Subject: Redundant power supply for our 2U server

Hello,

We build a 2U server for hosting firms that cannot switch it off for a repair. We need a redundant power supply: a housing that stays in the server, with two identical plug-in AC-DC modules. We expect to take 30,000 complete supplies a year and can pay about 160 euros for each.

The server draws up to 1,050 W at 12 V on 200 to 240 V mains, and 700 W on 100 to 127 V, day and night. Either module must carry that alone while the other is changed, and ride through a 10 ms gap in the mains. Air reaches the supply from inside the server at up to 35 °C and must leave at the cord end.

One person changes a module with the server running, without tools. Releasing it should take no more than 20 N of thumb force, and drawing it out no more than 60 N. A module offered upside down must not reach its connector. No 12 mm finger may touch a fan blade or a mains part, with a module in or out. IEC 62368-1 applies. The complete supply may weigh 3 kg without leads.

What it must fit:
- The housing's place is 76 wide, 84 high and 250 mm deep, with 2 mm free on each side.
- Each side takes three M3 screws, 4.5 mm from the front edge, at heights 9.5, 42 and 74.5. It also needs plain holes 8.5 mm up: 6.5 mm wide at 53 and 83 from the front, and 4 mm wide at 73.5 and 133.
- The rear takes four M3 screws, 31 mm either side of the middle, at heights 23 and 71.
- Modules follow CRPS: 73.5 x 40 x 185 mm, with a 2 x 25 card edge at 2.54 pitch. Each has a C14 inlet, 10 A.
- Our leads are one 24-pin and four 8-pin plugs at 4.2 pitch, and a 5-pin status plug at 2.54.

Regards,
Purchasing, server group

## Design

The server takes 1,050 W, so I rate each module at 1,200 W, which is 100 A at 12 V. On low mains the inlet sets the limit: 10 A at 90 V is 900 W in, or about 800 W out. At full load a module draws about 1,300 W and turns 100 W into heat. Carrying that away with a 15 K rise takes 100 / (1.15 x 1005 x 15), about 5.8 litres of air a second.

**Two modules in 84 mm**

Two modules side by side on edge need 80 mm of width and the place has 76, so they lie one above the other. With 0.8 sheet, and the floor riveted on top of two inturned lips, 81.6 mm of height is left for two modules of 40. A full shelf between them would fit, but it weighs 74.4 x 200 x 0.8 mm of steel, about 0.09 kg, and has to be fixed on both sides. Instead I lance a 4.5 mm ledge from each side wall. It costs no extra piece. The module's shell is 39.7 high and passes 0.5 under it.

The ledges start 41 mm behind the mouth, so a module for the upper bay can arrive low. The lower rear corners of its base therefore slope up to 3 mm and climb onto the ledges. Side play is 0.45 each way. A small tab on each bay's left wall runs into a slot in the module. An upside-down module has no slot there and stops 17 mm short, with its card edge still 10 mm from the socket.

Sheet thickness follows from the mass limit. The cage and the modules' shells come to about 0.176 m² of sheet, so 1.2 mm in place of 0.8 would add 0.55 kg to an estimated 2 to 2.5 kg and could use up the whole 3 kg. I keep 0.8 galvanised steel for the cage and the shells, except the front panel. That is 1.2, which is what the snap-in inlet is made for.

**What is left of the front**

A 40 mm fan takes the full height of the module. It moves 35 CFM free, or 16.5 l/s, nearly three times what is needed before the boards resist it. An inlet lying flat has a 31 mm flange, which leaves 2.5 mm of the width. Standing on end it takes 24 and leaves 9.5, and the latch goes there.

A thumbscrew would also fit, but it has to be turned and can be left loose. I use a sprung steel strip inside the right wall, with two teeth that stand 2 mm out of the module into slots in the cage. Ramps on their rear side let the cage mouth press them in; their square front edges hold. The strip is 15 x 0.8 and bends from about 40 mm behind the front, and the thumb presses 17 mm ahead of it. Moving the teeth back 2 mm takes about 10 N, and the preset in its tail adds about 2 N. At full travel, where the panel stops it, the force is about 17 N. That puts 17 x 33 / 0.83, about 680 MPa, on the 7.8 mm neck behind the teeth, and 17 x 62 / 1.38, about 760 MPa, on the section through the front rivet's hole. So the strip is stainless 420, bent soft and then hardened, which yields at about 1,300 MPa. The hole's edge sees more than the average, so repeated presses are to be tested.

The handle is a folding bail round the fan, because a fixed one would stand out all the time. I size it for 70 N. Spread over a 35.4 mm span, that bends the 4 x 1 bar with 310 N·mm, or 465 MPa, so it too is hardened 420. Grip and thumb tab are flame-retardant PC-ABS moulded over the steel.

**Inside a module**

Mains passes a fuse, filter choke and bridge. A boost stage charges one bulk capacitor to 400 V, and a half bridge and transformer make the 12 V. The capacitor is set by the 10 ms gap: 680 µF falling from 400 to 323 V gives up 18.9 J, which is 14.6 ms at 1,300 W. It is 55 mm long, more than the module's height, so it lies down between the boost choke and the transformer.

The bridge, three MOSFETs and the boost diode lose 9 + 15 + 5 = 29 W and share one extruded aluminium sink, whose fins stop 5 mm from the capacitor. The board stands 3.2 above the steel floor, with polycarbonate film between. Two silicone pads carry heat from it to the base. An earth wire goes to the base, and two springs bond the base to the cage.

**A hundred amperes out of the back**

Each card edge enters its socket by 7 mm. Eighteen contacts carry the 12 V, 5.6 A each against a rating of 12.5. Tabs in the cage stop the module's walls 0.1 mm after its nominal place, so the socket takes the contacts' friction but not the final push.

One board for both sockets and the server's plugs would be cheapest. But each bay needs an air window through that board, and the 24-pin and two of the 8-pin headers would lie right over the windows. So there are two boards, 30 mm apart, on four hexagonal copper posts. Each post carries 50 A through at least 24 mm², about 2 A/mm². The rear board is also to hold the converters for the other voltages of the 24-pin plug. Slots in the roof and walls let air in on both sides of the front board.

The front board's screw holes are 4 mm for M3 screws. It is set with gauge cards in both bays before it is tightened, so both sockets line up with their modules.

**Making 30,000 cages and 60,000 modules**

At this volume the sheet parts come from progressive dies. The sleeve at 30 strokes a minute needs only 17 hours of press time a year. The price settles the finish: pre-galvanised coil with bare cut edges, and no painting. The edges of the sleeve's mouth, rear rim and ledge windows could cut whoever builds the cage or changes a module, and the sleeve is too limp to tumble, so a brushing station after its press takes the burrs off. Since the modules are to be identical, one set of tools makes both. Most threads in the sheet are collars drawn from it, 1.8 mm long in the 0.8 pieces, or 3.6 turns. Films and pads are die-cut. Fan, inlet, sockets, magnetics, semiconductors and fasteners are bought.

Assembly starts with the power devices on the sink and the parts on the main board. The base gets its standoffs and earth springs. The front panel is built up with fan, handle, inlet and lamp, then screwed to the base, and the latch is riveted in. Earth lead, film, pads and board follow, then the cover. For the cage, the floor is riveted in, the two joined boards go in from the rear, and the rear cover closes it. The modules slide in last.

**Against the brief**

- Power, 1,050 and 700 W: rated 1,200 and 800 W; to be tested on one module alone. The life of fan and capacitor, running day and night, has still to be worked out.
- 10 ms gap: met by calculation with a new capacitor, missed with a low one that has aged. At 1,050 W a module draws about 1,140 W, so 18.9 J last 16.6 ms, or 13.3 ms with a capacitor 20 % low. Ripple takes some of that: a gap that starts in its trough, at 390 V, leaves the low capacitor 13.0 J, or 11.4 ms; to be tested. With 560 µF it would be 10.7 J, or 9.4 ms, which misses the target. So does the low 680 µF one when age takes another 20 %: 10.4 J, or 9.1 ms. Before release it needs a larger capacitor, or a converter that works below 323 V.
- Air at 35 °C, out at the cord end: the direction is met; flow with one fan stopped is to be tested.
- Change without tools: met, with thumb and handle; the changeover under load is to be tested.
- Thumb force, 20 N: met by calculation, about 12 N to release and 17 N at the stop.
- Pull, 60 N: to be tested with real sockets.
- Upside-down module: met, 10 mm short of the socket.
- 12 mm finger: met. The widest way to the blades is 8.5 mm, the rear grille's holes are 4.8 x 4.4, and an empty bay leads only to low voltage.
- IEC 62368-1: to be tested. The boards are to keep 6.4 mm of creepage from mains to output.
- 3 kg: estimated at 2 to 2.5 kg, to be weighed.
- Size and mounting: met at 76 x 84 x 250 for the housing; the thumb tabs stand 26.5 mm out in front. The latch teeth stand up to 1.2 mm into the 2 mm beside the housing.
- CRPS and C14: met in size. Your plugs have their openings in the rear cover, but the headers and converters aren't in the model yet and must be added.
- 160 euros: not costed yet; that needs quotes before release. Bare galvanised coil, lanced ledges and one set of module tools serve it; brushing the sleeve adds some cost.

Some weak spots stay open. The six screws at the mouth have only 1.6 turns of thread, because a collar would stand in the modules' way. So would a screw that passes the sheet: I have to ask for your screws' length and ear thickness, and work out what the threads hold. A fitted plug 22 mm wide blocks the thumb tab, which reminds people to pull the cord first, but a slim plug may not, and one over 22.6 presses on the tab. It is no interlock, and I must ask how wide your cord plugs are. An empty bay has no flap and leaks air during a swap; if the other module overheats in a test with the bay open, a flap must be added.

design.py (build123d, millimetres) builds the pieces and their assembly, and ends with product, the parts list, where each made piece names the folder of its shop programs. Its other words: bodies: what moves as one, the first standing still; joins: how the copies of a body hold; joints: a tree, each at 0 in the pose drawn; stops: copies that meet at the end of a range; cables: drawn only; order: each copy with the way it comes from, and how far; show: about six seconds of the product at work; part_of: the larger machine; limbs: a latch, tab or flap that bends as part of its piece; yearly: how many are made in a year; spec: the ratings, loads, sizes and flows of such a product; tools: tool points with their payload. Part 1 of 2:

FILE: design.py
"""2U 1+1 redundant server power supply: a cage with its distribution boards, and two hot-swap 1200 W modules."""
import math

from build123d import *


T = 0.8  # galvanised sheet, all but the front panel; bent at an inside radius of one thickness
BEND = 2 * T  # what a bend takes from an outside face
M3, COLLAR_H = 3, 1  # tapped collars, as high as the hole's metal gives: 3.6 turns of thread
SINK_HOLE, SINK_D, SINK_CONE = 3.2, 5.2, 120  # countersink of the flush screws
RIVET_D, RIVET_HOLE, RIVET_HEAD, RIVET_TAIL = 2, 2.1, 3.2, 0.7
WASHERS = 1.1  # the spring and plain washer that are captive on a screw
PCB_T, PCB_HOLE, LEAD_PLAY, LEAD_L = 1.6, 3.2, 0.2, 2.6
FILM_T, LINER_T, PRESS = 0.2, 0.25, 0.08

# Cage; x is measured from its middle, y from its mouth
CAGE_W, CAGE_H, CAGE_D = 76, 84, 250
CAGE_IN = CAGE_W / 2 - T
LIP, FLOOR_RIVET_X, FLOOR_RIVET_YS = 11, 31.5, (12, 86, 160, 234)
BAY_ZS = (2 * T, 2 * T + 41)
LEDGE_YS, LEDGE_W, LEDGE_WINDOW_Z = (40, 174), 4.5, 32
BAY_KEY_YS, BAY_KEY_Z = (168, 176), 12  # a tab of the left wall, which stops a module that is upside down 17 short
STOP_Y, STOP_Z, STOP_W, STOP_H = 185.1, 33, 2.4, 7
TAB_Y, TAB_ZS, TAB_W, TAB_H, TAB_SCREW_X = 204.5, (27, 73), 10, 9.5, 31.5
BRACE_X, BRACE_Z, BRACE_YS = 35, 7, (206.2, 222)  # the rear cover's flanges behind the distribution board
RELIEF = 1
VENT_Y, VENT_PITCH, VENT_COUNT, VENT_W, VENT_L = 186, 5, 10, 2.6, 13.5
ROOF_VENT_XS = (-27, -9, 9, 27)
ALL_VENTS, END_VENTS = range(VENT_COUNT), (1, 2, 7, 8, 9)
WALL_VENTS = {10: ALL_VENTS, 26: END_VENTS, 42: END_VENTS, 58: ALL_VENTS, 74: END_VENTS}
EAR_MOUNTS = [(4.5, z) for z in (9.5, 42, 74.5)]  # tapped M3 for the server's ears, with no collar in the modules' way
MOUNT_HOLES = [*[(y, z, M3) for y, z in EAR_MOUNTS], (53, 8.5, 6.5), (73.5, 8.5, 4), (83, 8.5, 6.5), (133, 8.5, 4)]  # y, z, diameter
RECESS_Y, RECESS_L, RECESS_W, RECESS_H = 118, 116, 66, 0.4
RATING_LABEL, BARCODE_LABEL = (105, 85, 63), (159, 19, 58)  # y of the middle, length, width
REAR_FLANGE, REAR_SCREW_Y, REAR_SCREW_X, REAR_SCREW_Z = 12, 242.5, -9.5, 53
REAR_MOUNTS = [(x, z) for x in (-31, 31) for z in (23, 71)]  # M3, for the server's bracket

# Module: CRPS, 73.5 x 40 x 185; z is measured from its underside
MOD_W, MOD_H, MOD_D = 73.5, 40, 185
SHELL_H = MOD_H - 0.3  # only the fan takes the whole height
MOD_IN, MID = MOD_W / 2 - T, MOD_H / 2
FLAT_X = MOD_IN - BEND
FAN_S, FAN_T, FAN_PITCH, FAN_HOLE, FAN_FLANGE, FAN_BORE, FAN_HUB, FAN_STRUT, FAN_BLADES = 40, 28, 32, 3.5, 4, 38, 21, 3, 5
FAN_X, FAN_SHAFT = -14.3, 3
FAN_ROOM_X, FAN_ROOM_Y = 6.1, 29.8
GUARD_R, GUARD_GAP, SPOKE, SPOKE_W, DISC_D = 18.1, 23, ((-3, 9.5), (-13.5, 13.6)), 1.6, 19.5
EAR_X, EAR_W, EAR_H, EAR_ROOM, PIVOT_Y, PIVOT_D = 17, 6, 5.7, 9.75, -3.5, 2.8
PANEL_T, PANEL_R, PANEL_FLANGE, PANEL_LIP_XS, PANEL_LIP = 1.2, 1, 17, (7, 28), 4.5
FOOT_XS, FOOT_L, FOOT_SCREW = (7, 25), 12, (13, 7.5)  # the panel's lower lip, screwed to the base
PANEL_SCREWS = [(13, MID - 12.5), (13, MID + 12.5)]  # y, z
COVER_FLANGE, COVER_SCREWS = 11, [(35, 33.5), (178, 33.5)]
COVER_TAB_YS, COVER_TAB_W = (50, 165), 6  # the cover rests on the base's walls by these
SKID_X, SKID_YS, SKID_H = CAGE_IN - LEDGE_W - 0.6, (174, 181), 3  # the base's rear corners rise at 20 degrees, and climb onto the ledges
GRILLE_Z, GRILLE_GAP, GRILLE_HOLE, GRILLE_PITCH, GRILLE_COUNT = 23, 2.5, (4.8, 4.4), (6, 5.6), (11, 5)
INLET_X, INLET_Z, INLET_CUT, INLET_FLANGE, INLET_T, INLET_BEHIND = 17.5, 22.5, (27.5, 20), (31, 24), 3, 16
INLET_PINS, PIN_SECTION, PIN_L, EARTH_PIN_L, INLET_FLOOR, TAG_L = [(-7, -2), (7, -2), (0, 2)], (2, 4), 12, 15, -14, 8  # IEC 60320 C14: live, neutral, earth
LAMP_X, LAMP_Z, LAMP_HOLE, LAMP_D = 30.1, 4.7, 4.5, 6
HANDLE_T, HANDLE_R, HANDLE_X, HANDLE_DROP, STRAP_Y, STRAP_W, LUG_R = 1, 1.5, 18.2, 18.1, -2.1, 4, 2.8
GRIP_IN, GRIP_OUT, GRIP_BAR, GRIP_DEEP, GRIP_TOP, GRIP_DROP = 16, 19.5, 3.4, 6.4, -8.5, 19.2
HANDLE_SWING = 163
LATCH_T, LATCH_R, LATCH_W, LATCH_END, LATCH_ROOT, LATCH_RIVET_YS, LATCH_SWING = 0.8, 1.2, 15, 61, 40, (45, 57), 6
LATCH_SET = 0.3  # its tail is bent so far toward the wall; riveted flat, it presses the teeth outward
CRANK_X, CRANK_Y, LATCH_TIP, KEY_YS, KEY_D = 30.2, -5.5, -25, (-12, -20.5), 3
TOOTH_YS, RAMP_YS, TOOTH_OUT, TOOTH_Z, TOOTH_SLOT, TOOTH_PLAY = (6.8, 15), (9, 12.6), 2, 6.3, 2.4, 0.6
THUMB_YS, THUMB_H, THUMB_T, THUMB_RIBS = (-26.5, -7.5), 18, 2.8, ((-21.5, 9), (-17.5, 11), (-13.5, 12))  # ribs: y, height
SPRING_Y, SPRING_T, SPRING_W, SPRING_ARM, SPRING_NOSE, SPRING_RISE = 172, 0.4, 5, 13, 3.5, 2.1  # earth springs, 4 N each
STANDOFF_D, STANDOFF_L = 4.2, 4
CORNER_SCREWS, MIDDLE_SCREW = [(-30, 35), (30, 35), (-28, 179), (28, 179)], (30, 81)
BOARD_SCREWS = [*CORNER_SCREWS, MIDDLE_SCREW]
GAP_PADS, GAP_PAD, GAP_PAD_T = [(-15, 93), (-15, 160.5)], (30, 7), 3.5  # under the bulk capacitor and the rectifiers, squeezed by 0.3
LINER_X, LINER_Z, LINER_FRONTS, LINER_END = MOD_IN - T - 0.05, SHELL_H - BEND, (40, LATCH_END + 1), 154  # the insulator's walls
EARTH_STUD = (30, 23)

# Main board and its large parts
BOARD_W, BOARD_YS, BOARD_TOP = 68, (30, 184), STANDOFF_L + PCB_T
EDGE_W, EDGE_Y, FINGERS, FINGER_PITCH = 65, 196, 25, 2.54  # CRPS card edge, 2 x 25
SINK_X, SINK_Y, SINK_L, SPINE, FIN_L, HOOD_L, FIN_T, FIN_PITCH = 18, 91, 67, 4.5, 12, 8, 1, 3.2
DEVICE_Z, SCREW_GAP = 18.2, 3.6  # the devices' screws end between two fins
FIN_ZS = [DEVICE_Z + side * ((SCREW_GAP + FIN_T) / 2 + k * FIN_PITCH) for side, count in ((-1, 5), (1, 4)) for k in range(count)]
SINK_RECTANGLES = [(-SPINE, 0, 0, FIN_ZS[-1] + FIN_T / 2),  # x and z: the spine, and the fins, of which three run on over the devices
                   *[(-SPINE - FIN_L, HOOD_L if z in FIN_ZS[-3:] else 0, z - FIN_T / 2, z + FIN_T / 2) for z in FIN_ZS]]
SINK_PIN_D, SINK_PIN_DEEP, SINK_PINS = 2, 5, [(SINK_X - SPINE / 2, SINK_Y + side * 22) for side in (-1, 1)]
CARD_L, CARD_H, CARD_X, CARD_Z, CARD_PINS, CARD_PITCH = 38, 27, 4, 1, 17, 2
LEADS = {  # x, y, diameter, in the order of the pin numbers; the devices' leads are formed, for 2.5 of creepage to each other and to the sink
    "Fuse": [(-3, 0, 1.2), (3, 0, 1.2)],
    "Bridge rectifier": [(3.5, y, 1.2) for y in (7.6, 2.55, -2.55, -7.6)],
    "Power MOSFET": [(3.4, -2.54, 0.9), (6.7, 0, 0.9), (3.4, 2.54, 0.9)],
    "Boost diode": [(3.4, y, 0.9) for y in (2.54, -2.54)],
    "Filter choke": [(x, y, 1.2) for x in (-6, 6) for y in (-5, 5)],
    "Boost choke": [(4, -8, 1.3), (4, 8, 1.3)],
    "Bulk capacitor": [(5, 29, 1.2), (-5, 29, 1.2)],
    "Transformer": [(7, -11, 1.2), (14, -11, 1.2), *[(x + side * 2.2, 11, 2.5) for x in (-9, 4.5, 14) for side in (-1, 1)]],
    "Output choke": [(x, y, 2.5) for x in (-2.5, 2.5) for y in (-5.3, 5.3)],
    "Standby transformer": [*[(x, -6.5, 0.7) for x in (-6, -3, 1.5, 6.5)], (-3, 6.5, 0.7), (3, 6.5, 0.7)],
    "Card header": [(0, ((CARD_PINS - 1) / 2 - k) * CARD_PITCH, 0.6) for k in range(CARD_PINS) if k != 2],  # one is pulled for creepage
}
PARTS = {  # reference: piece, x, y
    "D1": ("Bridge rectifier", SINK_X, 69), "Q1": ("Power MOSFET", SINK_X, 86), "D2": ("Boost diode", SINK_X, 97),
    "Q2": ("Power MOSFET", SINK_X, 108), "Q3": ("Power MOSFET", SINK_X, 119),
    "F1": ("Fuse", 2, 35.5), "L1": ("Filter choke", 21, 47.4), "L2": ("Boost choke", -18, 51), "C5": ("Bulk capacitor", -18.5, 96),
    "T1": ("Transformer", -16.5, 143), "L3": ("Output choke", 8, 162.5), "T2": ("Standby transformer", 25, 139.5), "J3": ("Card header", 28.8, 105),
}
MAINS_PLUG, MAINS_PITCH, FAN_PLUG, LAMP_PLUG = (15, 35), 7.92, (18.2, 176.3), (30.5, 164.5)
DEVICE_TABS = {"Bridge rectifier": 3.5, "Power MOSFET": 2.7, "Boost diode": 2.7}  # thickness under the screw
DEVICES = [(y, DEVICE_TABS[piece]) for piece, x, y in PARTS.values() if piece in DEVICE_TABS]

# Distribution and output boards, in x and z of the cage
BACK_W, BACK_ZS, BACK_WINDOW_XS, BACK_WINDOWS = 72, (2, 82), (-19, 13), ((21, 40), (58, 78))
SOCKET_W, SOCKET_H, SOCKET_D, SOCKET_SLOT, SOCKET_DEEP, SOCKET_LEAD = 70, 8.4, 15.5, (65.4, 1.8), 7.5, 1.4
SOCKET_ZS = [z + STANDOFF_L + PCB_T / 2 for z in BAY_ZS]
TAB_SCREWS = [(side * TAB_SCREW_X, z) for side in (-1, 1) for z in TAB_ZS]
POSTS, POST_L, POST_AF, POST_THREAD, POST_PAD = [(x, z) for x in (-27, 27) for z in (15, 60)], 30, 6, 8, 9.6
TAB_HOLE, DRIVER_D = 4, 7.2  # the board is set on two gauge cards before its screws are tightened, through notches in the output board
OUT_W, OUT_ZS, OUT_Y = 68, (8, 79), TAB_Y + PCB_T + POST_L
HEADERS = [(0, 71, 12, -1), *[(x, z, 4, catch) for x in (-11.5, 11.5) for z, catch in ((17.5, -1), (32, 1))]]  # x, z, columns, the way the catch looks; 4.2 pitch
PMBUS, PMBUS_WINDOW = (30, 39.3), (-4.8, 3, -8, 8)  # 1 x 5 at 2.54, with its catch toward the middle
LINKS = [(-24, 33), (24, 40)]  # the signal cable's ends, on the distribution and the output board
HEADER_PITCH, REAR_VENT, REAR_VENT_PITCH, REAR_VENT_Z, REAR_VENT_COUNT = 4.2, 4.5, 5.7, 42.5, (12, 13)


def window(u0, u1, v0, v1, r=0.4, mode=Mode.ADD):
    """A rectangle between two pairs of edges, in the open sketch."""
    with Locations(((u0 + u1) / 2, (v0 + v1) / 2)):
        RectangleRounded(abs(u1 - u0), abs(v1 - v0), r, mode=mode) if r else Rectangle(abs(u1 - u0), abs(v1 - v0), mode=mode)


def bent(*points, t=T, r=T):
    """The section of sheet along a middle line, in the open sketch."""
    with BuildLine() as middle:
        FilletPolyline(*points, radius=r + t / 2)
    trace(middle.line, t)


def across(y):
    """The plane at depth y; it draws in x and z, and faces the front."""
    return Plane.XZ.offset(-y)


def on_walls(x, places):
    """Seats on both side walls, facing outward."""
    return [Location(Plane((side * x, y, z), z_dir=(side, 0, 0))) for side in (-1, 1) for y, z in places]


def collars(seats, t=T):
    """Tapped M3 collars, drawn inward from seats on the sheet's outside."""
    with Locations(*seats):
        Cylinder((M3 + t) / 2, t + COLLAR_H, align=DOWN)
        Cylinder(M3 / 2, t + COLLAR_H, align=DOWN, mode=Mode.SUBTRACT)


def countersinks(seats, hole=SINK_HOLE, d=SINK_D, cone=SINK_CONE):
    with Locations(*seats):
        CounterSinkHole(hole / 2, d / 2, T, cone)


def leads(places):
    for size in {d for x, y, d in places}:
        with Locations([(x, y, -LEAD_L) for x, y, d in places if d == size]):
            Box(0.75 * size, 0.75 * size, LEAD_L + 6, align=UP)


def lead_holes(places, x0=0, y0=0):
    for size in {d for x, y, d in places}:
        with Locations([(x0 + x, y0 + y) for x, y, d in places if d == size]):
            Circle((size + LEAD_PLAY) / 2, mode=Mode.SUBTRACT)


UP, DOWN = (Align.CENTER, Align.CENTER, Align.MIN), (Align.CENTER, Align.CENTER, Align.MAX)
FLOOR_RIVETS = [(side * FLOOR_RIVET_X, y) for side in (-1, 1) for y in FLOOR_RIVET_YS]
LIP_SEATS = [Pos(x, y) * Rot(180, 0, 0) for x, y in FLOOR_RIVETS]
REAR_SEATS = [Pos(REAR_SCREW_X, REAR_SCREW_Y, CAGE_H), *on_walls(CAGE_W / 2, [(REAR_SCREW_Y, REAR_SCREW_Z)])]
REAR_COLLARS = [seat * Pos(0, 0, -T) for seat in REAR_SEATS] + [Pos(x, CAGE_D, z) * Rot(-90, 0, 0) for x, z in REAR_MOUNTS]
TAB_SEATS = [Pos(x, TAB_Y, z) * Rot(-90, 0, 0) for x, z in TAB_SCREWS]
SHELL_SEATS = [*on_walls(MOD_W / 2, PANEL_SCREWS + COVER_SCREWS), Pos(FOOT_SCREW) * Rot(180, 0, 0)]
PANEL_COLLARS, COVER_COLLARS = [*on_walls(MOD_IN, PANEL_SCREWS), SHELL_SEATS[-1] * Pos(0, 0, -T)], on_walls(MOD_IN, COVER_SCREWS)
EAR_SEATS = on_walls(CAGE_W / 2, EAR_MOUNTS)
LATCH_SEATS = [Pos(MOD_W / 2, y, MID) * Rot(0, 90, 0) for y in LATCH_RIVET_YS]
SPRING_SEATS = on_walls(MOD_W / 2, [(SPRING_Y, MID)])
FAN_SCREWS = [(FAN_X + u * FAN_PITCH / 2, MID + v * FAN_PITCH / 2) for u in (-1, 1) for v in (-1, 1)]
TOOTH_ZS = [MID + side * (TOOTH_Z - LATCH_T / 2) for side in (-1, 1)]


def make_sleeve():
    wall, ledge_z = CAGE_IN + T / 2, BAY_ZS[1] - T / 2
    with BuildPart() as sleeve:
        with BuildSketch(across(0)):
            bent((LIP - CAGE_W / 2, T / 2), (-wall, T / 2), (-wall, CAGE_H - T / 2), (wall, CAGE_H - T / 2), (wall, T / 2), (CAGE_W / 2 - LIP, T / 2))
        extrude(amount=-CAGE_D)
        with BuildSketch(Plane.YZ):  # mounting holes and the windows that the tabs come from
            for y, z, d in MOUNT_HOLES:
                with Locations((y, z)):
                    Circle(d / 2)
            window(LEDGE_YS[0], LEDGE_YS[1], LEDGE_WINDOW_Z, BAY_ZS[1] + BEND)
            for z in BAY_ZS:
                window(STOP_Y - BEND, STOP_Y + STOP_W + RELIEF, z + STOP_Z - STOP_H / 2 - RELIEF, z + STOP_Z + STOP_H / 2 + RELIEF)
            for z in TAB_ZS:
                window(TAB_Y - T - BEND, TAB_Y + TAB_W + 0.5, z - TAB_H / 2 - RELIEF, z + TAB_H / 2 + RELIEF)
        extrude(amount=CAGE_W, both=True, mode=Mode.SUBTRACT)
        for side in (-1, 1):
            with BuildSketch(across(LEDGE_YS[0] + RELIEF)):  # the ledge between the bays
                bent((side * wall, ledge_z + 3), (side * wall, ledge_z), (side * (CAGE_IN - LEDGE_W), ledge_z))
            extrude(amount=LEDGE_YS[0] - LEDGE_YS[1] + 2 * RELIEF)
            for y, reach, high, zs in ((STOP_Y + T / 2, STOP_W, STOP_H, [z + STOP_Z for z in BAY_ZS]), (TAB_Y - T / 2, TAB_W, TAB_H, TAB_ZS)):
                with BuildSketch(*[Plane.XY.offset(z) for z in zs]):  # the modules' stops, and the board's tabs
                    bent((side * wall, y - 3), (side * wall, y), (side * (CAGE_IN - reach), y))
                extrude(amount=high / 2, both=True)
        for z in (bay + BAY_KEY_Z for bay in BAY_ZS):  # the keys
            with BuildSketch(Plane.YZ):
                window(BAY_KEY_YS[0] - RELIEF, BAY_KEY_YS[1] + RELIEF, z - STOP_W - RELIEF, z + T / 2 + BEND)
            extrude(amount=-CAGE_W, mode=Mode.SUBTRACT)
            with BuildSketch(across(BAY_KEY_YS[0])):
                bent((-wall, z + 3), (-wall, z), (STOP_W - CAGE_IN, z))
            extrude(amount=BAY_KEY_YS[0] - BAY_KEY_YS[1])
        collars(TAB_SEATS)
        with BuildSketch(Plane.YZ.offset(CAGE_IN)):  # seats of the latches' teeth
            for z in (bay + tooth for bay in BAY_ZS for tooth in TOOTH_ZS):
                window(TOOTH_YS[0] - TOOTH_PLAY, TOOTH_YS[1] + 1, z - TOOTH_SLOT / 2, z + TOOTH_SLOT / 2)
        extrude(amount=T, mode=Mode.SUBTRACT)
        for z, mode in ((CAGE_H - T, Mode.ADD), (CAGE_H, Mode.SUBTRACT)):  # the labels' recess
            with BuildSketch(Plane.XY.offset(z - RECESS_H)):
                with Locations((0, RECESS_Y)):
                    RectangleRounded(RECESS_W, RECESS_L, 2)
            extrude(amount=RECESS_H, taper=-45, mode=mode)
        countersinks(REAR_SEATS)
        countersinks(LIP_SEATS, RIVET_HOLE, RIVET_HEAD, 90)
        with BuildSketch(Plane.YZ.offset(CAGE_W / 2 - T / 2), Plane.YZ.offset(T / 2 - CAGE_W / 2)):
            with Locations([(VENT_Y + k * VENT_PITCH, z) for z, columns in WALL_VENTS.items() for k in columns]):
                SlotOverall(VENT_L, VENT_W, rotation=90)
        with BuildSketch(Plane.XY.offset(CAGE_H - T / 2)):
            with Locations([(x, VENT_Y + k * VENT_PITCH) for x in ROOF_VENT_XS for k in ALL_VENTS]):
                SlotOverall(VENT_L + 1, VENT_W)
        extrude(amount=T, both=True, mode=Mode.SUBTRACT)
    return sleeve.part


def make_floor():
    with BuildPart() as floor:
        with BuildSketch():
            window(T - CAGE_IN, CAGE_IN - T, 0, CAGE_D, 1)
        extrude(amount=T)
        countersinks([Pos(x, y, T) for x, y in FLOOR_RIVETS], RIVET_HOLE, RIVET_HEAD, 90)
    return floor.part


def make_rear_cover():
    side_x, foot_z, top_z, back_y, front_y = CAGE_IN - T / 2, BAY_ZS[0] + T / 2, CAGE_H - 1.5 * T, CAGE_D - T / 2, CAGE_D - REAR_FLANGE
    low, high = BAY_ZS[0] + BEND + RELIEF, CAGE_H - T - BEND - RELIEF
    with BuildSketch() as plugs:  # room for each plug and its catch
        for x, z, columns, catch in HEADERS:
            half = columns * HEADER_PITCH / 2 + 1.5
            window(x - half, x + half, z - 6, z + 6)
            window(x - 4, x + 4, z, z + catch * 9.5)
        with Locations(PMBUS):
            window(*PMBUS_WINDOW)
    with BuildSketch() as lands:
        add(plugs.sketch)
        with Locations(REAR_MOUNTS):
            Circle(M3)
    vents = [Pos(0, REAR_VENT_Z) * place * Rectangle(REAR_VENT, REAR_VENT) for place in GridLocations(REAR_VENT_PITCH, REAR_VENT_PITCH, *REAR_VENT_COUNT)]
    with BuildPart() as cover:
        with BuildSketch(Plane.XY.offset(low)):
            bent((-side_x, front_y), (-side_x, back_y), (side_x, back_y), (side_x, front_y))
        extrude(amount=high - low)
        with BuildSketch(Plane.YZ):
            bent((back_y, high - 1), (back_y, top_z), (front_y, top_z))
        extrude(amount=CAGE_IN - BEND - RELIEF, both=True)
        with BuildSketch(Plane.YZ):  # the foot lies on the floor
            bent((back_y, low + 1), (back_y, foot_z), (BRACE_YS[1], foot_z))
        extrude(amount=BRACE_X - BEND - T / 2, both=True)
        with BuildSketch(across(BRACE_YS[0])):  # its flanges take the push on the lower socket
            bent((-BRACE_X, BRACE_Z), (-BRACE_X, foot_z), (BRACE_X, foot_z), (BRACE_X, BRACE_Z))
        extrude(amount=BRACE_YS[0] - BRACE_YS[1])
        collars(REAR_COLLARS)
        with BuildSketch(across(CAGE_D)):
            add([plugs.sketch, *[vent for vent in vents if vent.distance_to(lands.sketch) > 1.4 * T]])
        extrude(amount=T, mode=Mode.SUBTRACT)
    return cover.part


def make_label(length, width):
    return make_sheet(width, length, FILM_T)

def make_distribution_board():
    with BuildPart() as board:
        with BuildSketch():
            window(-BACK_W / 2, BACK_W / 2, *BACK_ZS, 1)
            for zs in BACK_WINDOWS:  # air for each bay
                window(*BACK_WINDOW_XS, *zs, 2, Mode.SUBTRACT)
            with Locations(TAB_SCREWS):
                Circle(TAB_HOLE / 2, mode=Mode.SUBTRACT)
            with Locations(POSTS):
                Circle(PCB_HOLE / 2, mode=Mode.SUBTRACT)
        extrude(amount=PCB_T)
    return board.part


def make_output_board():
    with BuildPart() as board:
        with BuildSketch():
            window(-OUT_W / 2, OUT_W / 2, *OUT_ZS, 1)
            for x, z in TAB_SCREWS:
                window(x - math.copysign(DRIVER_D / 2, x), 2 * x, z - DRIVER_D / 2, z + DRIVER_D / 2, 2, Mode.SUBTRACT)
            with Locations(POSTS):
                Circle(PCB_HOLE / 2, mode=Mode.SUBTRACT)
        extrude(amount=PCB_T)
    return board.part


def make_base():
    wall = MOD_IN + T / 2
    with BuildPart() as base:
        with BuildSketch(across(0)):
            bent((-wall, SHELL_H - T), (-wall, T / 2), (wall, T / 2), (wall, SHELL_H - T))
        extrude(amount=-MOD_D)
        with BuildSketch():  # room for the fan
            window(-MOD_W, FAN_ROOM_X, -1, FAN_ROOM_Y)
        extrude(amount=BEND + T, mode=Mode.SUBTRACT)
        with BuildSketch():
            with Locations(*BOARD_SCREWS, EARTH_STUD):
                Circle(STANDOFF_D / 2)
        extrude(amount=T, mode=Mode.SUBTRACT)
        with BuildSketch(Plane.YZ.offset(MOD_IN)):
            for z in TOOTH_ZS:
                window(TOOTH_YS[0] - 1, TOOTH_YS[1] + 1, z - TOOTH_SLOT / 2, z + TOOTH_SLOT / 2)
        extrude(amount=T, mode=Mode.SUBTRACT)
        with BuildSketch(Plane.YZ):  # the earth springs' noses
            window(SPRING_Y - SPRING_ARM - SPRING_NOSE - 1, SPRING_Y - SPRING_ARM + SPRING_NOSE + 1.5, MID - SPRING_W / 2 - 0.3, MID + SPRING_W / 2 + 0.3)
        extrude(amount=MOD_W, both=True, mode=Mode.SUBTRACT)
        with BuildSketch(Plane.YZ):  # the slot for the bay's key
            window(BAY_KEY_YS[0] - 1.5, MOD_D + 1, BAY_KEY_Z - 1.5, BAY_KEY_Z + 2)
        extrude(amount=-MOD_W, mode=Mode.SUBTRACT)
        for side in (-1, 1):  # the skids run down the wall and on round the bend
            bend_x = side * (MOD_W / 2 - BEND)
            with BuildSketch():
                window(side * SKID_X, bend_x, SKID_YS[0], MOD_D + 1, 0)
            extrude(amount=BEND, mode=Mode.SUBTRACT)
            with BuildSketch(Plane.YZ.offset(bend_x)):
                Polygon((SKID_YS[1], 0), (MOD_D, 0), (MOD_D, SKID_H), (SKID_YS[1], BEND), align=None)
            extrude(amount=side * 2 * BEND, mode=Mode.SUBTRACT)
            with BuildSketch(across(SKID_YS[0]), mode=Mode.PRIVATE) as cut:
                window(bend_x - side * 2, bend_x, BEND - 2, BEND, 0)
            add(Solid.extrude_linear_with_rotation(cut.sketch.face(), (bend_x, SKID_YS[0], BEND), (0, SKID_YS[1] - SKID_YS[0], 0), -side * 90), mode=Mode.SUBTRACT)
        countersinks(SHELL_SEATS)
        countersinks(LATCH_SEATS + SPRING_SEATS, RIVET_HOLE, RIVET_HEAD, 90)
    return base.part


def make_cover():
    flange, top, end = MOD_IN - T / 2, SHELL_H - T / 2, MOD_D - BEND - RELIEF
    with BuildPart() as cover:
        with BuildSketch(across(PANEL_T + 0.2)):
            bent((-flange, SHELL_H - COVER_FLANGE), (-flange, top), (flange, top), (flange, SHELL_H - COVER_FLANGE))
        extrude(amount=PANEL_T + 0.2 - end)
        with BuildSketch(Plane.YZ):  # the rear grille
            bent((end, top), (MOD_D - T / 2, top), (MOD_D - T / 2, BOARD_TOP + GRILLE_GAP))
        extrude(amount=FLAT_X - 0.4, both=True)
        with BuildSketch(Plane.XY.offset(SHELL_H)):  # room for the fan and the panel's flanges
            window(-MOD_W, FAN_ROOM_X, -1, FAN_ROOM_Y)
            window(0, PANEL_LIP_XS[1] + 0.5, -1, PANEL_LIP + 0.3)
            window(FLAT_X - 0.4, MOD_W, -1, PANEL_FLANGE + RELIEF)
        extrude(amount=-COVER_FLANGE, mode=Mode.SUBTRACT)
        for y in COVER_TAB_YS:  # tabs, cut out of the flanges and left flat
            with BuildSketch(Plane.XY.offset(SHELL_H)):
                for side in (-1, 1):
                    window(side * (FLAT_X - 0.4), side * MOD_W, y - COVER_TAB_W / 2 - RELIEF, y + COVER_TAB_W / 2 + RELIEF, 0)
            extrude(amount=-COVER_FLANGE, mode=Mode.SUBTRACT)
            with BuildSketch(Plane.XY.offset(SHELL_H)):
                window(-MOD_W / 2, MOD_W / 2, y - COVER_TAB_W / 2, y + COVER_TAB_W / 2, 1)
            extrude(amount=-T)
        collars(COVER_COLLARS)
        with BuildSketch(across(MOD_D)):
            with Locations((0, GRILLE_Z)):
                with GridLocations(*GRILLE_PITCH, *GRILLE_COUNT):
                    Rectangle(*GRILLE_HOLE)
        extrude(amount=T, mode=Mode.SUBTRACT)
    return cover.part


def make_front_panel():
    t, gauge = PANEL_T, {"t": PANEL_T, "r": PANEL_R}
    flange, relief = MOD_IN - t / 2, t + PANEL_R + 0.4
    latch_stop = MOD_IN - LATCH_T - LATCH_ROOT * math.tan(math.radians(LATCH_SWING))
    with BuildPart() as panel:
        with BuildSketch(Plane.XY.offset(T)):
            bent((-flange, PANEL_FLANGE), (-flange, t / 2), (flange, t / 2), (flange, PANEL_FLANGE), **gauge)
        extrude(amount=SHELL_H - 2 * T)
        with BuildSketch(across(0)):
            window(PANEL_LIP_XS[0] - t - 0.1, MOD_W, SHELL_H - relief, MOD_H + 1)
            window(FOOT_XS[0] - t - 0.1, FOOT_XS[1] + t + 0.1, -1, T + relief)
            window(MOD_IN - relief, MOD_W, -1, BEND + 0.2)
            window(latch_stop, MOD_W, MID - LATCH_W / 2 - 0.5, MID + LATCH_W / 2 + 0.5)
        extrude(amount=-PANEL_FLANGE, mode=Mode.SUBTRACT)
        for xs, z, way, reach in ((PANEL_LIP_XS, SHELL_H - t / 2, -1, PANEL_LIP), (FOOT_XS, T + t / 2, 1, FOOT_L)):  # the lips over and under the inlet
            with BuildSketch(Plane.YZ.offset(xs[0])):
                bent((t / 2, z + way * relief), (t / 2, z), (reach, z), **gauge)
            extrude(amount=xs[1] - xs[0])
        with BuildSketch(Plane((FAN_X, 0, MID), (1, 0, 0), (0, -1, 0))):  # fan guard: a hub on four swept spokes
            Circle(GUARD_R)
            window(-GUARD_GAP / 2, GUARD_GAP / 2, -MOD_H, MOD_H)
            Circle(FAN_HUB / 2, mode=Mode.SUBTRACT)
            for side in (-1, 1):
                window(side * EAR_ROOM, side * GUARD_R, -EAR_W / 2 - t - 0.1, EAR_W / 2 + t + 0.1)
            with BuildLine(mode=Mode.PRIVATE) as spoke:
                Line(*SPOKE)
            with PolarLocations(0, 4):
                SlotArc(spoke.wire(), SPOKE_W, mode=Mode.SUBTRACT)
        extrude(amount=-t, mode=Mode.SUBTRACT)
        for side in (-1, 1):  # the handle's ears
            with BuildSketch(Plane.XY.offset(MID)):
                bent((FAN_X + side * (EAR_X + PANEL_R + 0.6), t / 2), (FAN_X + side * (EAR_X - t / 2), t / 2), (FAN_X + side * (EAR_X - t / 2), -EAR_H), **gauge)
            extrude(amount=EAR_W / 2, both=True)
        fillet(panel.edges().filter_by(Axis.X).group_by(Axis.Y)[0], 2.2)
        with BuildSketch(Plane.YZ.offset(FAN_X)):
            with Locations((PIVOT_Y, MID)):
                Circle(RIVET_HOLE / 2)
        extrude(amount=EAR_X, both=True, mode=Mode.SUBTRACT)
        with BuildSketch(across(0)):
            with Locations(FAN_SCREWS):
                Circle(M3 / 2 + 0.1)
            with Locations((INLET_X, INLET_Z)):
                RectangleRounded(*INLET_CUT, 1, rotation=90)
            with Locations((LAMP_X, LAMP_Z)):
                Circle(LAMP_HOLE / 2)
        extrude(amount=-t, mode=Mode.SUBTRACT)
        collars(PANEL_COLLARS, t)
    return panel.part


def make_handle():
    """The steel bail, about the middle of its pivots."""
    leg, bar = HANDLE_X - HANDLE_T / 2, HANDLE_T / 2 - HANDLE_DROP
    with BuildPart() as handle:
        with BuildSketch(Plane.XZ):
            bent((-leg, LUG_R), (-leg, bar), (leg, bar), (leg, LUG_R), t=HANDLE_T, r=HANDLE_R)
        extrude(amount=HANDLE_DROP, both=True)
        with BuildSketch(Plane.YZ):
            Circle(LUG_R)
            window(STRAP_Y - STRAP_W / 2, STRAP_Y + STRAP_W / 2, GRIP_TOP + 1, -2, 0)
            make_hull()
            window(STRAP_Y - STRAP_W / 2, STRAP_Y + STRAP_W / 2, -GRIP_DROP, GRIP_TOP + 1, 0)
            Circle(PIVOT_D / 2 + 0.1, mode=Mode.SUBTRACT)
        extrude(amount=GRIP_OUT, both=True, mode=Mode.INTERSECT)
    return handle.part


def make_grip():
    with BuildPart() as grip:
        with BuildSketch(across(STRAP_Y)):
            window(-GRIP_OUT, GRIP_OUT, -GRIP_DROP, 0, 3)
            window(-GRIP_IN, GRIP_IN, GRIP_BAR - GRIP_DROP, 5, 1, Mode.SUBTRACT)
            window(-GRIP_OUT, GRIP_OUT, GRIP_TOP, 5, 0, Mode.SUBTRACT)
        extrude(amount=GRIP_DEEP / 2, both=True)
        ends = grip.edges().group_by(Axis.Y)
        fillet(ends[0] + ends[-1], 0.7)
        add(make_handle(), mode=Mode.SUBTRACT)
    return grip.part


def make_latch():
    arm, tip, gauge = MOD_IN - LATCH_T / 2, MOD_W / 2 + TOOTH_OUT, {"t": LATCH_T, "r": LATCH_R}
    bend_x, bend_z = MOD_IN + LATCH_R, TOOTH_Z - LATCH_T - LATCH_R
    with BuildPart() as latch:
        with BuildSketch(Plane.XY.offset(MID)):
            bent((arm + LATCH_SET, LATCH_END), (arm, LATCH_ROOT), (arm, CRANK_Y), (CRANK_X, CRANK_Y), (CRANK_X, LATCH_TIP), **gauge)
        extrude(amount=LATCH_W / 2, both=True)
        with BuildSketch(Plane.YZ):
            for side in (-1, 1):
                window(TOOTH_YS[0] - RELIEF, TOOTH_YS[1] + RELIEF, MID + side * (bend_z - 0.4), MID + side * LATCH_W)
            with Locations([(y, MID) for y in LATCH_RIVET_YS]):
                Circle(RIVET_HOLE / 2)
            with Locations([(y, MID) for y in KEY_YS]):  # the thumb tab keys through these
                Circle(KEY_D / 2)
        extrude(amount=MOD_W, mode=Mode.SUBTRACT)
        with BuildSketch(across(TOOTH_YS[0])):
            bent((tip, TOOTH_ZS[0]), (arm, TOOTH_ZS[0]), (arm, TOOTH_ZS[1]), (tip, TOOTH_ZS[1]), **gauge)
        extrude(amount=TOOTH_YS[0] - TOOTH_YS[1])
        with BuildSketch():  # the ramps that the cage's mouth rides over
            Polygon((tip, RAMP_YS[0]), (tip, TOOTH_YS[1]), (bend_x, TOOTH_YS[1]), (bend_x, RAMP_YS[1]), align=None)
        extrude(amount=MOD_H, mode=Mode.SUBTRACT)
        for side in (-1, 1):  # they run on round the bend, to end inside the module's wall
            axis = (bend_x, RAMP_YS[1], MID + side * bend_z)
            with BuildSketch(across(RAMP_YS[1]), mode=Mode.PRIVATE) as cut:
                window(bend_x, tip, axis[2], MID + side * LATCH_W / 2, 0)
            add(Solid.extrude_linear_with_rotation(cut.sketch.face(), axis, (0, TOOTH_YS[1] - RAMP_YS[1], 0), -side * 45), mode=Mode.SUBTRACT)
    return latch.part


def make_thumb_tab():
    with BuildPart() as tab:
        with BuildSketch(Plane.YZ.offset(CRANK_X)):
            window(*THUMB_YS, MID - THUMB_H / 2, MID + THUMB_H / 2, 1.2)
        extrude(amount=THUMB_T / 2, both=True)
        sides = tab.edges().group_by(Axis.X)
        fillet(sides[0] + sides[-1], 0.7)
        with BuildSketch(Plane.YZ.offset(CRANK_X + THUMB_T / 2)):  # grip ribs
            for y, high in THUMB_RIBS:
                with BuildLine(mode=Mode.PRIVATE) as rib:
                    SagittaArc((y, MID - high / 2), (y, MID + high / 2), 1.5)
                SlotArc(rib.wire(), 1.2)
        extrude(amount=0.4)
        add(make_latch(), mode=Mode.SUBTRACT)
    return tab.part


def make_earth_spring():
    """About its rivet, on the wall's inner face; its nose points to +x."""
    foot = -SPRING_T / 2
    with BuildPart() as spring:
        with BuildSketch():
            bent((foot, 3), (foot, SPRING_NOSE - SPRING_ARM), (foot + SPRING_RISE, -SPRING_ARM), (foot, -SPRING_ARM - SPRING_NOSE), t=SPRING_T, r=4 * SPRING_T)
        extrude(amount=SPRING_W / 2, both=True)
        with BuildSketch(Plane.YZ):
            Circle(RIVET_HOLE / 2)
        extrude(amount=-SPRING_T, mode=Mode.SUBTRACT)
    return spring.part


def make_insulator():
    """It lines the floor, and both walls beside the mains parts."""
    wall, middle = LINER_X - LINER_T / 2, LINER_T / 2
    with BuildPart() as film:
        with BuildSketch():
            window(0.5 - FLAT_X, FLAT_X - 0.5, *BOARD_YS, 1)
            for x, y in CORNER_SCREWS:
                window(x - math.copysign(3, x), math.copysign(MOD_W, x), y - 6, y + 5, 1, Mode.SUBTRACT)
        extrude(amount=LINER_T)
        for side, front in zip((-1, 1), LINER_FRONTS):
            with BuildSketch(across(front)):
                bent((0, middle), (side * wall, middle), (side * wall, LINER_Z - T), t=LINER_T, r=2 * LINER_T)
            extrude(amount=front - LINER_END)
        with BuildSketch():
            with Locations(MIDDLE_SCREW):
                Circle(STANDOFF_D / 2 + 0.4)
            with Locations(GAP_PADS):
                RectangleRounded(GAP_PAD[0] + 0.6, GAP_PAD[1] + 0.6, 1)
        extrude(amount=LINER_T, mode=Mode.SUBTRACT)
    return film.part


def make_sheet(width, length, t):
    with BuildPart() as sheet:
        with BuildSketch():
            RectangleRounded(width, length, 1)
        extrude(amount=t)
    return sheet.part


def make_cover_insulator():
    return make_sheet(2 * FLAT_X - 0.4, LINER_END - BOARD_YS[0], LINER_T)


def make_fan_shield():
    """It shuts the mains side off from the open corners round the fan."""
    return make_sheet(SHELL_H - T, FAN_T - 1, LINER_T)


def make_gap_pad():  # of silicone that is filled to conduct heat
    return make_sheet(*GAP_PAD, GAP_PAD_T)


def make_hub_disc():
    with BuildPart() as disc:
        Cylinder(DISC_D / 2, FILM_T, align=UP)
    return disc.part


def make_main_board():
    with BuildPart() as board:
        with BuildSketch() as outline:
            window(-BOARD_W / 2, BOARD_W / 2, *BOARD_YS, 0)
            window(-EDGE_W / 2, EDGE_W / 2, BOARD_YS[0], EDGE_Y, 0)
            chamfer(outline.vertices().group_by(Axis.Y)[-1], 1)
            fillet(outline.vertices().filter_by_position(Axis.Y, *BOARD_YS), 0.7)
            with Locations(BOARD_SCREWS):
                Circle(PCB_HOLE / 2, mode=Mode.SUBTRACT)
            lead_holes([(x, y, SINK_PIN_D) for x, y in SINK_PINS])
            for piece, x, y in PARTS.values():
                lead_holes(LEADS[piece], x, y)
        extrude(amount=PCB_T)
    return board.part


def make_control_card():
    """About the middle of its row of pins."""
    with BuildPart() as card:
        with BuildSketch():
            window(-CARD_L / 2, CARD_L / 2, -2, CARD_H - 2, 1)
            lead_holes([(-y, x, d) for x, y, d in LEADS["Card header"]])
        extrude(amount=PCB_T)
    return card.part


def make_heat_sink():
    """Extruded along y; the devices lie on its face at x = 0, bedded in thermal grease."""
    with BuildPart() as sink:
        with BuildSketch(Plane.XZ):
            for edges in SINK_RECTANGLES:
                window(*edges, 0)
        extrude(amount=SINK_L / 2, both=True)
        with Locations([Pos(0, y - SINK_Y, DEVICE_Z) * Rot(0, 90, 0) for y, _ in DEVICES]):
            Hole(M3 / 2, SPINE)
        with Locations([(x - SINK_X, y - SINK_Y) for x, y in SINK_PINS]):
            Cylinder(SINK_PIN_D / 2, SINK_PIN_DEEP + 1, align=UP, mode=Mode.SUBTRACT)
    return sink.part


# Bought parts
def make_fan_frame():
    """Its outlet face lies on z = 0."""
    with BuildPart() as frame:
        with BuildSketch(Plane.XY, Plane.XY.offset(FAN_T - FAN_FLANGE)):
            RectangleRounded(FAN_S, FAN_S, 3.4)
        extrude(amount=FAN_FLANGE)
        chamfer(frame.edges().group_by(Axis.Z)[0], 0.7)
        with Locations((0, 0, 1)):
            Cylinder(FAN_S / 2 - 0.3, FAN_T - 2, align=UP)
        with BuildSketch():
            Circle(FAN_BORE / 2)
            with GridLocations(FAN_PITCH, FAN_PITCH, 2, 2):
                Circle(FAN_HOLE / 2)
        extrude(amount=FAN_T, mode=Mode.SUBTRACT)
        with BuildSketch(Plane.XY.offset(2)):  # the motor's base on its struts
            Circle(FAN_HUB / 2)
            with PolarLocations(14.5, 4, 45):
                Rectangle(9.6, 1.2)
        extrude(amount=FAN_STRUT)
        Hole(FAN_SHAFT / 2 + 0.03)
    return frame.part


def make_fan_rotor():
    low, high = FAN_STRUT + 2.1, FAN_T - 1
    with BuildSketch() as section:
        window(FAN_HUB / 2 - 1, FAN_BORE / 2 - 0.6, -0.8, 0.8, 0)
    with BuildPart() as rotor:
        with Locations((0, 0, low)):
            Cylinder(FAN_HUB / 2, high - low, align=UP)
        with Locations((0, 0, low + 3)), PolarLocations(0, FAN_BLADES):
            add(Solid.extrude_linear_with_rotation(section.face(), (0, 0, 0), (0, 0, high - low - 4), 65))
        with Locations((0, 0, 1.2)):  # the shaft and its clip
            Cylinder(FAN_SHAFT / 2, low, align=UP)
            Cylinder(FAN_SHAFT, 0.7, align=UP)
    return rotor.part


def make_inlet():
    """IEC 60320 C14; its flange's back lies on z = 0."""
    snap = INLET_CUT[0] / 2
    with BuildPart() as inlet:
        with BuildSketch():
            RectangleRounded(*INLET_FLANGE, 2)
        extrude(amount=INLET_T)
        chamfer(inlet.edges().group_by(Axis.Z)[-1], 0.5)
        with BuildSketch():
            RectangleRounded(INLET_CUT[0] - 0.3, INLET_CUT[1] - 0.3, 2)
        extrude(amount=-INLET_BEHIND)
        with BuildSketch(Plane.XY.offset(INLET_T)) as recess:
            Rectangle(24.3, 16.3)
            chamfer(recess.vertices().group_by(Axis.Y)[-1], 4.5)
        extrude(amount=INLET_FLOOR - INLET_T, mode=Mode.SUBTRACT)
        with Locations([(x, y, INLET_FLOOR) for x, y in INLET_PINS]):
            Box(*PIN_SECTION, INLET_BEHIND, align=DOWN, mode=Mode.SUBTRACT)
        with BuildSketch(Plane.XZ):
            Polygon((snap - 0.5, -PANEL_T - 0.05), (snap - 0.5, -7), (snap + 0.6, -PANEL_T - 0.05), align=None)
            mirror(about=Plane.YZ)
        extrude(amount=4, both=True)
    return inlet.part

def make_inlet_pin(length):
    """A blade and its solder tag, in the inlet's coordinates."""
    with BuildPart() as pin:
        with Locations((0, 0, -INLET_BEHIND)):
            Box(*PIN_SECTION, INLET_BEHIND + INLET_FLOOR + length, align=UP)
            chamfer(pin.edges().group_by(Axis.Z)[-1], 0.6)
            Box(0.8, 4.8, TAG_L, align=DOWN)
    return pin.part


def make_lamp_holder():
    with BuildPart() as holder:
        Cylinder(LAMP_HOLE / 2 - 0.05, PANEL_T + 0.05, align=DOWN)
        with Locations((0, 0, -PANEL_T - 0.05)):  # the barb, on two slit halves
            Cone(LAMP_HOLE / 2 - 0.2, LAMP_HOLE / 2 + 0.35, 2.2, align=DOWN)
        Box(LAMP_D, 1, 4, align=DOWN, mode=Mode.SUBTRACT)
        Cylinder(LAMP_D / 2, 1, align=UP)
        fillet(holder.edges().sort_by(Axis.Z)[-1], 0.5)
        Hole(1.55)
    return holder.part


def make_led():
    with BuildPart() as led:
        Cylinder(1.5, 5.16, align=UP)
        fillet(led.edges().sort_by(Axis.Z)[-1], 1.49)
        Cylinder(1.9, 1, align=UP)
        with GridLocations(2.5, 0, 2, 1):
            Box(0.5, 0.5, 4, align=DOWN)
    return led.part


def make_socket():
    """CRPS card-edge socket, 2 x 25 at 2.54, for a card of 1.6."""
    # Its contacts and solder tails are left off
    with BuildPart() as socket:
        Box(SOCKET_W, SOCKET_H, SOCKET_D, align=UP)
        with Locations((0, 0, SOCKET_D)):
            Box(*SOCKET_SLOT, SOCKET_DEEP, align=DOWN, mode=Mode.SUBTRACT)
        chamfer(socket.faces().sort_by(Axis.Z)[-1].inner_wires()[0].edges(), SOCKET_LEAD)
    return socket.part


def make_device(piece, wide, thick):
    """A fully insulated power package, with its back on x = 0."""
    with BuildPart() as device:
        leads(LEADS[piece])
        for x, y, d in LEADS[piece]:
            with Locations((x / 2 + 0.5, y, 6)):
                Box(x - 1, 0.75 * d, 0.6, align=DOWN)
        with BuildSketch(Plane.XZ):
            window(0, DEVICE_TABS[piece], 5, DEVICE_Z + 3.4, 0)
            window(0, thick, 3, DEVICE_Z - 3.4, 0)
        extrude(amount=wide / 2, both=True)
        with Locations(Pos(0, 0, DEVICE_Z) * Rot(0, 90, 0)):
            Hole(PCB_HOLE / 2)
    return device.part


def make_fuse():
    """A ceramic cartridge on end, with its upper lead bent down beside it."""
    # Its shrink sleeve is left off
    (x0, _, _), (x1, _, _) = LEADS["Fuse"]
    with BuildPart() as fuse:
        leads(LEADS["Fuse"])
        with Locations((x0, 0, 0)):
            Cylinder(2.7, 22, align=UP)
        with BuildSketch(Plane.XZ):
            bent((x0, 21), (x0, 24.5), (x1, 24.5), (x1, 5), t=0.9, r=1)
        extrude(amount=0.45, both=True)
    return fuse.part


def make_choke(piece, d, wide, turn=0):
    """A wound toroid, upright on its base."""
    with BuildPart() as choke:
        with BuildSketch(Plane.YZ.rotated((0, 0, turn))):
            with Locations((0, 1 + d / 2)):
                Circle(d / 2)
                Circle(d / 6, mode=Mode.SUBTRACT)
        extrude(amount=wide / 2, both=True)
        chamfer(choke.edges().filter_by(GeomType.CIRCLE), d / 12)
        Box(wide, 0.75 * d, 3.5, (0, 0, turn), align=UP)
        leads(LEADS[piece])
    return choke.part


def make_output_choke():
    """A gapped ferrite block on a copper strap."""
    with BuildPart() as choke:
        Box(12, 15, 10, align=UP)
        chamfer(choke.edges().filter_by(Axis.Z), 0.8)
        leads(LEADS["Output choke"])
    return choke.part


def make_bulk_capacitor():
    with BuildPart() as capacitor:
        with Locations(Pos(0, 0, 15) * Rot(90, 0, 0)):
            Cylinder(15, 55)
        chamfer(capacitor.edges().filter_by(GeomType.CIRCLE), 0.7)
        leads(LEADS["Bulk capacitor"])
        for x, y, d in LEADS["Bulk capacitor"]:
            with Locations((x, y - 0.7, 3)):
                Box(1.5, 2.8, 12, align=UP)
    return capacitor.part


def make_transformer(piece, wide, deep, high):
    """A winding in a ferrite core, on its bobbin's foot."""
    with BuildPart() as transformer:
        leads(LEADS[piece])
        Box(wide, deep, 2, align=UP)
        with BuildSketch(Plane.XZ):
            window(-wide / 2, wide / 2, 2, high, 0)
            window(-0.42 * wide, 0.42 * wide, 0.25 * high, 0.82 * high, 0, Mode.SUBTRACT)
        extrude(amount=deep / 4, both=True)
        with Locations((0, 0, 0.25 * high)):
            Cylinder(0.38 * wide, 0.57 * high, align=UP)
    return transformer.part


def make_card_header():
    with BuildPart() as header:
        leads(LEADS["Card header"])
        with BuildSketch(Plane.XZ):
            window(-1, CARD_X - PCB_T, 0, CARD_Z + 3, 0)
        extrude(amount=CARD_PINS * CARD_PITCH / 2, both=True)
        with Locations([Pos(x, y, CARD_Z + 2) * Rot(0, 90, 0) for x, y, d in LEADS["Card header"]]):
            Box(0.45, 0.45, CARD_X + 1, align=UP)
    return header.part


def cross_recess(z, size, deep):
    with BuildSketch(Plane.XY.offset(z)) as cross:
        Rectangle(size, 0.7)
        Rectangle(0.7, size)
    extrude(cross.sketch, amount=-deep, mode=Mode.SUBTRACT)


def make_pan_screw(length, washers=WASHERS):
    with BuildPart() as screw:
        with Locations((0, 0, washers)):
            Cylinder(2.8, 2.4, align=UP)
            chamfer(screw.edges().sort_by(Axis.Z)[-1], 1.1)
            Cylinder(M3 / 2, length, align=DOWN)
        chamfer(screw.edges().sort_by(Axis.Z)[0], 0.35)
        if washers:
            Cylinder(3, washers, align=UP)
        cross_recess(washers + 2.4, 3, 1.5)
    return screw.part


def make_lock_nut():
    with BuildPart() as nut:
        with BuildSketch():
            RegularPolygon(2.75, 6, major_radius=False)
        extrude(amount=2.4)
        with Locations((0, 0, 2.4)):
            Cone(2.6, 2.2, 1.6, align=UP)
        Hole(M3 / 2)
    return nut.part


def make_flush_screw():
    with BuildPart() as screw:
        Cone(M3 / 2, SINK_D / 2, (SINK_D - M3) / 2 / math.tan(math.radians(SINK_CONE / 2)), align=DOWN)
        Cylinder(M3 / 2, 4, align=DOWN)
        chamfer(screw.edges().sort_by(Axis.Z)[0], 0.3)
        cross_recess(0, 2.4, 1.2)
    return screw.part


def make_rivet(grip, flush=False):
    """Countersunk, as set; its tail is upset flat, or flush in a second countersink."""
    sunk = (RIVET_HEAD - RIVET_D) / 2
    with BuildPart() as rivet:
        Cylinder(RIVET_D / 2, grip, align=DOWN)
        Cone(RIVET_D / 2, RIVET_HEAD / 2, sunk, align=DOWN)
        with Locations((0, 0, -grip)):
            Cone(RIVET_HEAD / 2, RIVET_D / 2, sunk, align=UP) if flush else Cylinder(RIVET_HEAD / 2, RIVET_TAIL, align=DOWN)
    return rivet.part


def make_pivot_rivet():
    """As set; its shoulder stands on the ear, and leaves the bail free to turn."""
    with BuildPart() as rivet:
        with Locations((0, 0, HANDLE_X - EAR_X + 0.1)):
            Cylinder(2.1, 0.8, align=UP)
            chamfer(rivet.edges().sort_by(Axis.Z)[-1], 0.4)
        Cylinder(PIVOT_D / 2, HANDLE_X - EAR_X + 0.1, align=UP)
        Cylinder(RIVET_D / 2, PANEL_T, align=DOWN)
        with Locations((0, 0, -PANEL_T)):
            Cylinder(PIVOT_D / 2, RIVET_TAIL, align=DOWN)
    return rivet.part


def make_standoff():  # its head, which is pressed flush into the sheet and locks there, is left off
    with BuildPart() as standoff:
        Cylinder((STANDOFF_D + PRESS) / 2, STANDOFF_L, align=UP)
        Hole(M3 / 2)
    return standoff.part


def make_post():
    with BuildPart() as post:
        with BuildSketch():
            RegularPolygon(POST_AF / 2, 6, major_radius=False)
        extrude(amount=POST_L)
        with Locations((0, 0, 0), (0, 0, POST_L)):
            Cylinder(M3 / 2, 2 * POST_THREAD, mode=Mode.SUBTRACT)
    return post.part


def make_sink_pin():
    with BuildPart() as pin:
        with Locations((0, 0, -LEAD_L)):
            Cylinder((SINK_PIN_D + PRESS) / 2, LEAD_L + SINK_PIN_DEEP, align=UP)
    return pin.part


def make_earth_lug():
    with BuildPart() as lug:
        with BuildSketch():
            Circle(2.85)
            window(0, 5, -2, 2, 0)
            Circle(PCB_HOLE / 2, mode=Mode.SUBTRACT)
        extrude(amount=0.75)
        with BuildSketch(Plane.YZ.offset(4.5)):
            with Locations((0, 1.65)):
                Circle(2.15)
                Circle(1.3, mode=Mode.SUBTRACT)
        extrude(amount=10)
    return lug.part


BAYS = [Pos(0, 0, z) for z in BAY_ZS]
FRONT, BACK = Rot(90, 0, 0), Rot(-90, 0, 0)  # turn a part's z to the front, or to the rear


def in_modules(part, *places):
    return [bay * place * part for bay in BAYS for place in places or [Pos()]]


def on_board(piece, part):
    return in_modules(part, *[Pos(x, y, BOARD_TOP) for name, x, y in PARTS.values() if name == piece])


if __name__ == "__main__":
    flush_screw, short_screw, long_screw, spring = make_flush_screw(), make_pan_screw(6), make_pan_screw(8), make_earth_spring()
    floor_rivet, post, socket = make_rivet(2 * T, flush=True), make_post(), make_socket()
    pivot, fan, label_z = Pos(FAN_X, PIVOT_Y, MID), Pos(FAN_X, PANEL_T, MID) * BACK, CAGE_H - RECESS_H
    lamp, inlet = Pos(LAMP_X, 0, LAMP_Z) * FRONT, Pos(INLET_X, 0, INLET_Z) * FRONT * Rot(0, 0, 90)
    card = Location(Plane((PARTS["J3"][1] + CARD_X, PARTS["J3"][2], BOARD_TOP + CARD_Z + 2), (0, -1, 0), (-1, 0, 0)))
    assembly = Compound(children=[
        make_sleeve(),  # Sleeve-1
        Pos(0, 0, T) * make_floor(),  # Floor-1
        *[seat * floor_rivet for seat in LIP_SEATS],  # Floor rivet
        make_rear_cover(),  # Rear cover-1
        *[seat * flush_screw for seat in REAR_SEATS],  # Cage screw
        Pos(0, RATING_LABEL[0], label_z) * make_label(*RATING_LABEL[1:]),  # Rating label-1
        Pos(0, BARCODE_LABEL[0], label_z) * make_label(*BARCODE_LABEL[1:]),  # Barcode label-1
        Pos(0, TAB_Y + PCB_T) * FRONT * make_distribution_board(),  # Distribution board-1
        *[Pos(0, TAB_Y, z) * FRONT * socket for z in SOCKET_ZS],  # Card-edge socket
        *[seat * Pos(0, 0, PCB_T) * short_screw for seat in TAB_SEATS],  # Tab screw
        *[Pos(x, OUT_Y, z) * FRONT * post for x, z in POSTS],  # Current post
        *[Pos(x, y, z) * way * long_screw for y, way in ((TAB_Y, FRONT), (OUT_Y + PCB_T, BACK)) for x, z in POSTS],  # Post screw
        Pos(0, OUT_Y + PCB_T) * FRONT * make_output_board(),  # Output board-1
        *in_modules(make_base()),  # Base
        *in_modules(make_standoff(), *[Pos(x, y) for x, y in [*BOARD_SCREWS, EARTH_STUD]]),  # Standoff
        *in_modules(spring, Pos(-MOD_IN, SPRING_Y, MID) * Rot(0, 180, 0), Pos(MOD_IN, SPRING_Y, MID)),  # Earth spring
        *in_modules(make_rivet(T + SPRING_T), *SPRING_SEATS),  # Spring rivet
        *in_modules(make_front_panel()),  # Front panel
        *in_modules(make_hub_disc(), Pos(FAN_X, 0, MID) * FRONT),  # Hub disc
        *in_modules(make_fan_frame(), fan),  # Fan frame
        *in_modules(make_fan_rotor(), fan),  # Fan rotor
        *in_modules(make_pan_screw(10, 0), *[Pos(x, 0, z) * FRONT for x, z in FAN_SCREWS]),  # Fan screw
        *in_modules(make_lock_nut(), *[Pos(x, PANEL_T + FAN_FLANGE, z) * BACK * Rot(0, 0, math.copysign(15, (x - FAN_X) * (MID - z))) for x, z in FAN_SCREWS]),  # Fan nut
        *in_modules(make_fan_shield(), Pos(FAN_X + FAN_S / 2, PANEL_T + (FAN_T + 1) / 2, SHELL_H / 2) * Rot(0, 90, 0)),  # Fan shield
        *in_modules(make_handle(), pivot),  # Handle
        *in_modules(make_grip(), pivot),  # Grip
        *in_modules(make_pivot_rivet(), *[pivot * seat for seat in on_walls(EAR_X, [(0, 0)])]),  # Pivot rivet
        *in_modules(make_inlet(), inlet),  # Inlet
        *in_modules(make_inlet_pin(PIN_L), *[inlet * Pos(place) for place in INLET_PINS[:2]]),  # Inlet pin
        *in_modules(make_inlet_pin(EARTH_PIN_L), inlet * Pos(INLET_PINS[2])),  # Earth pin
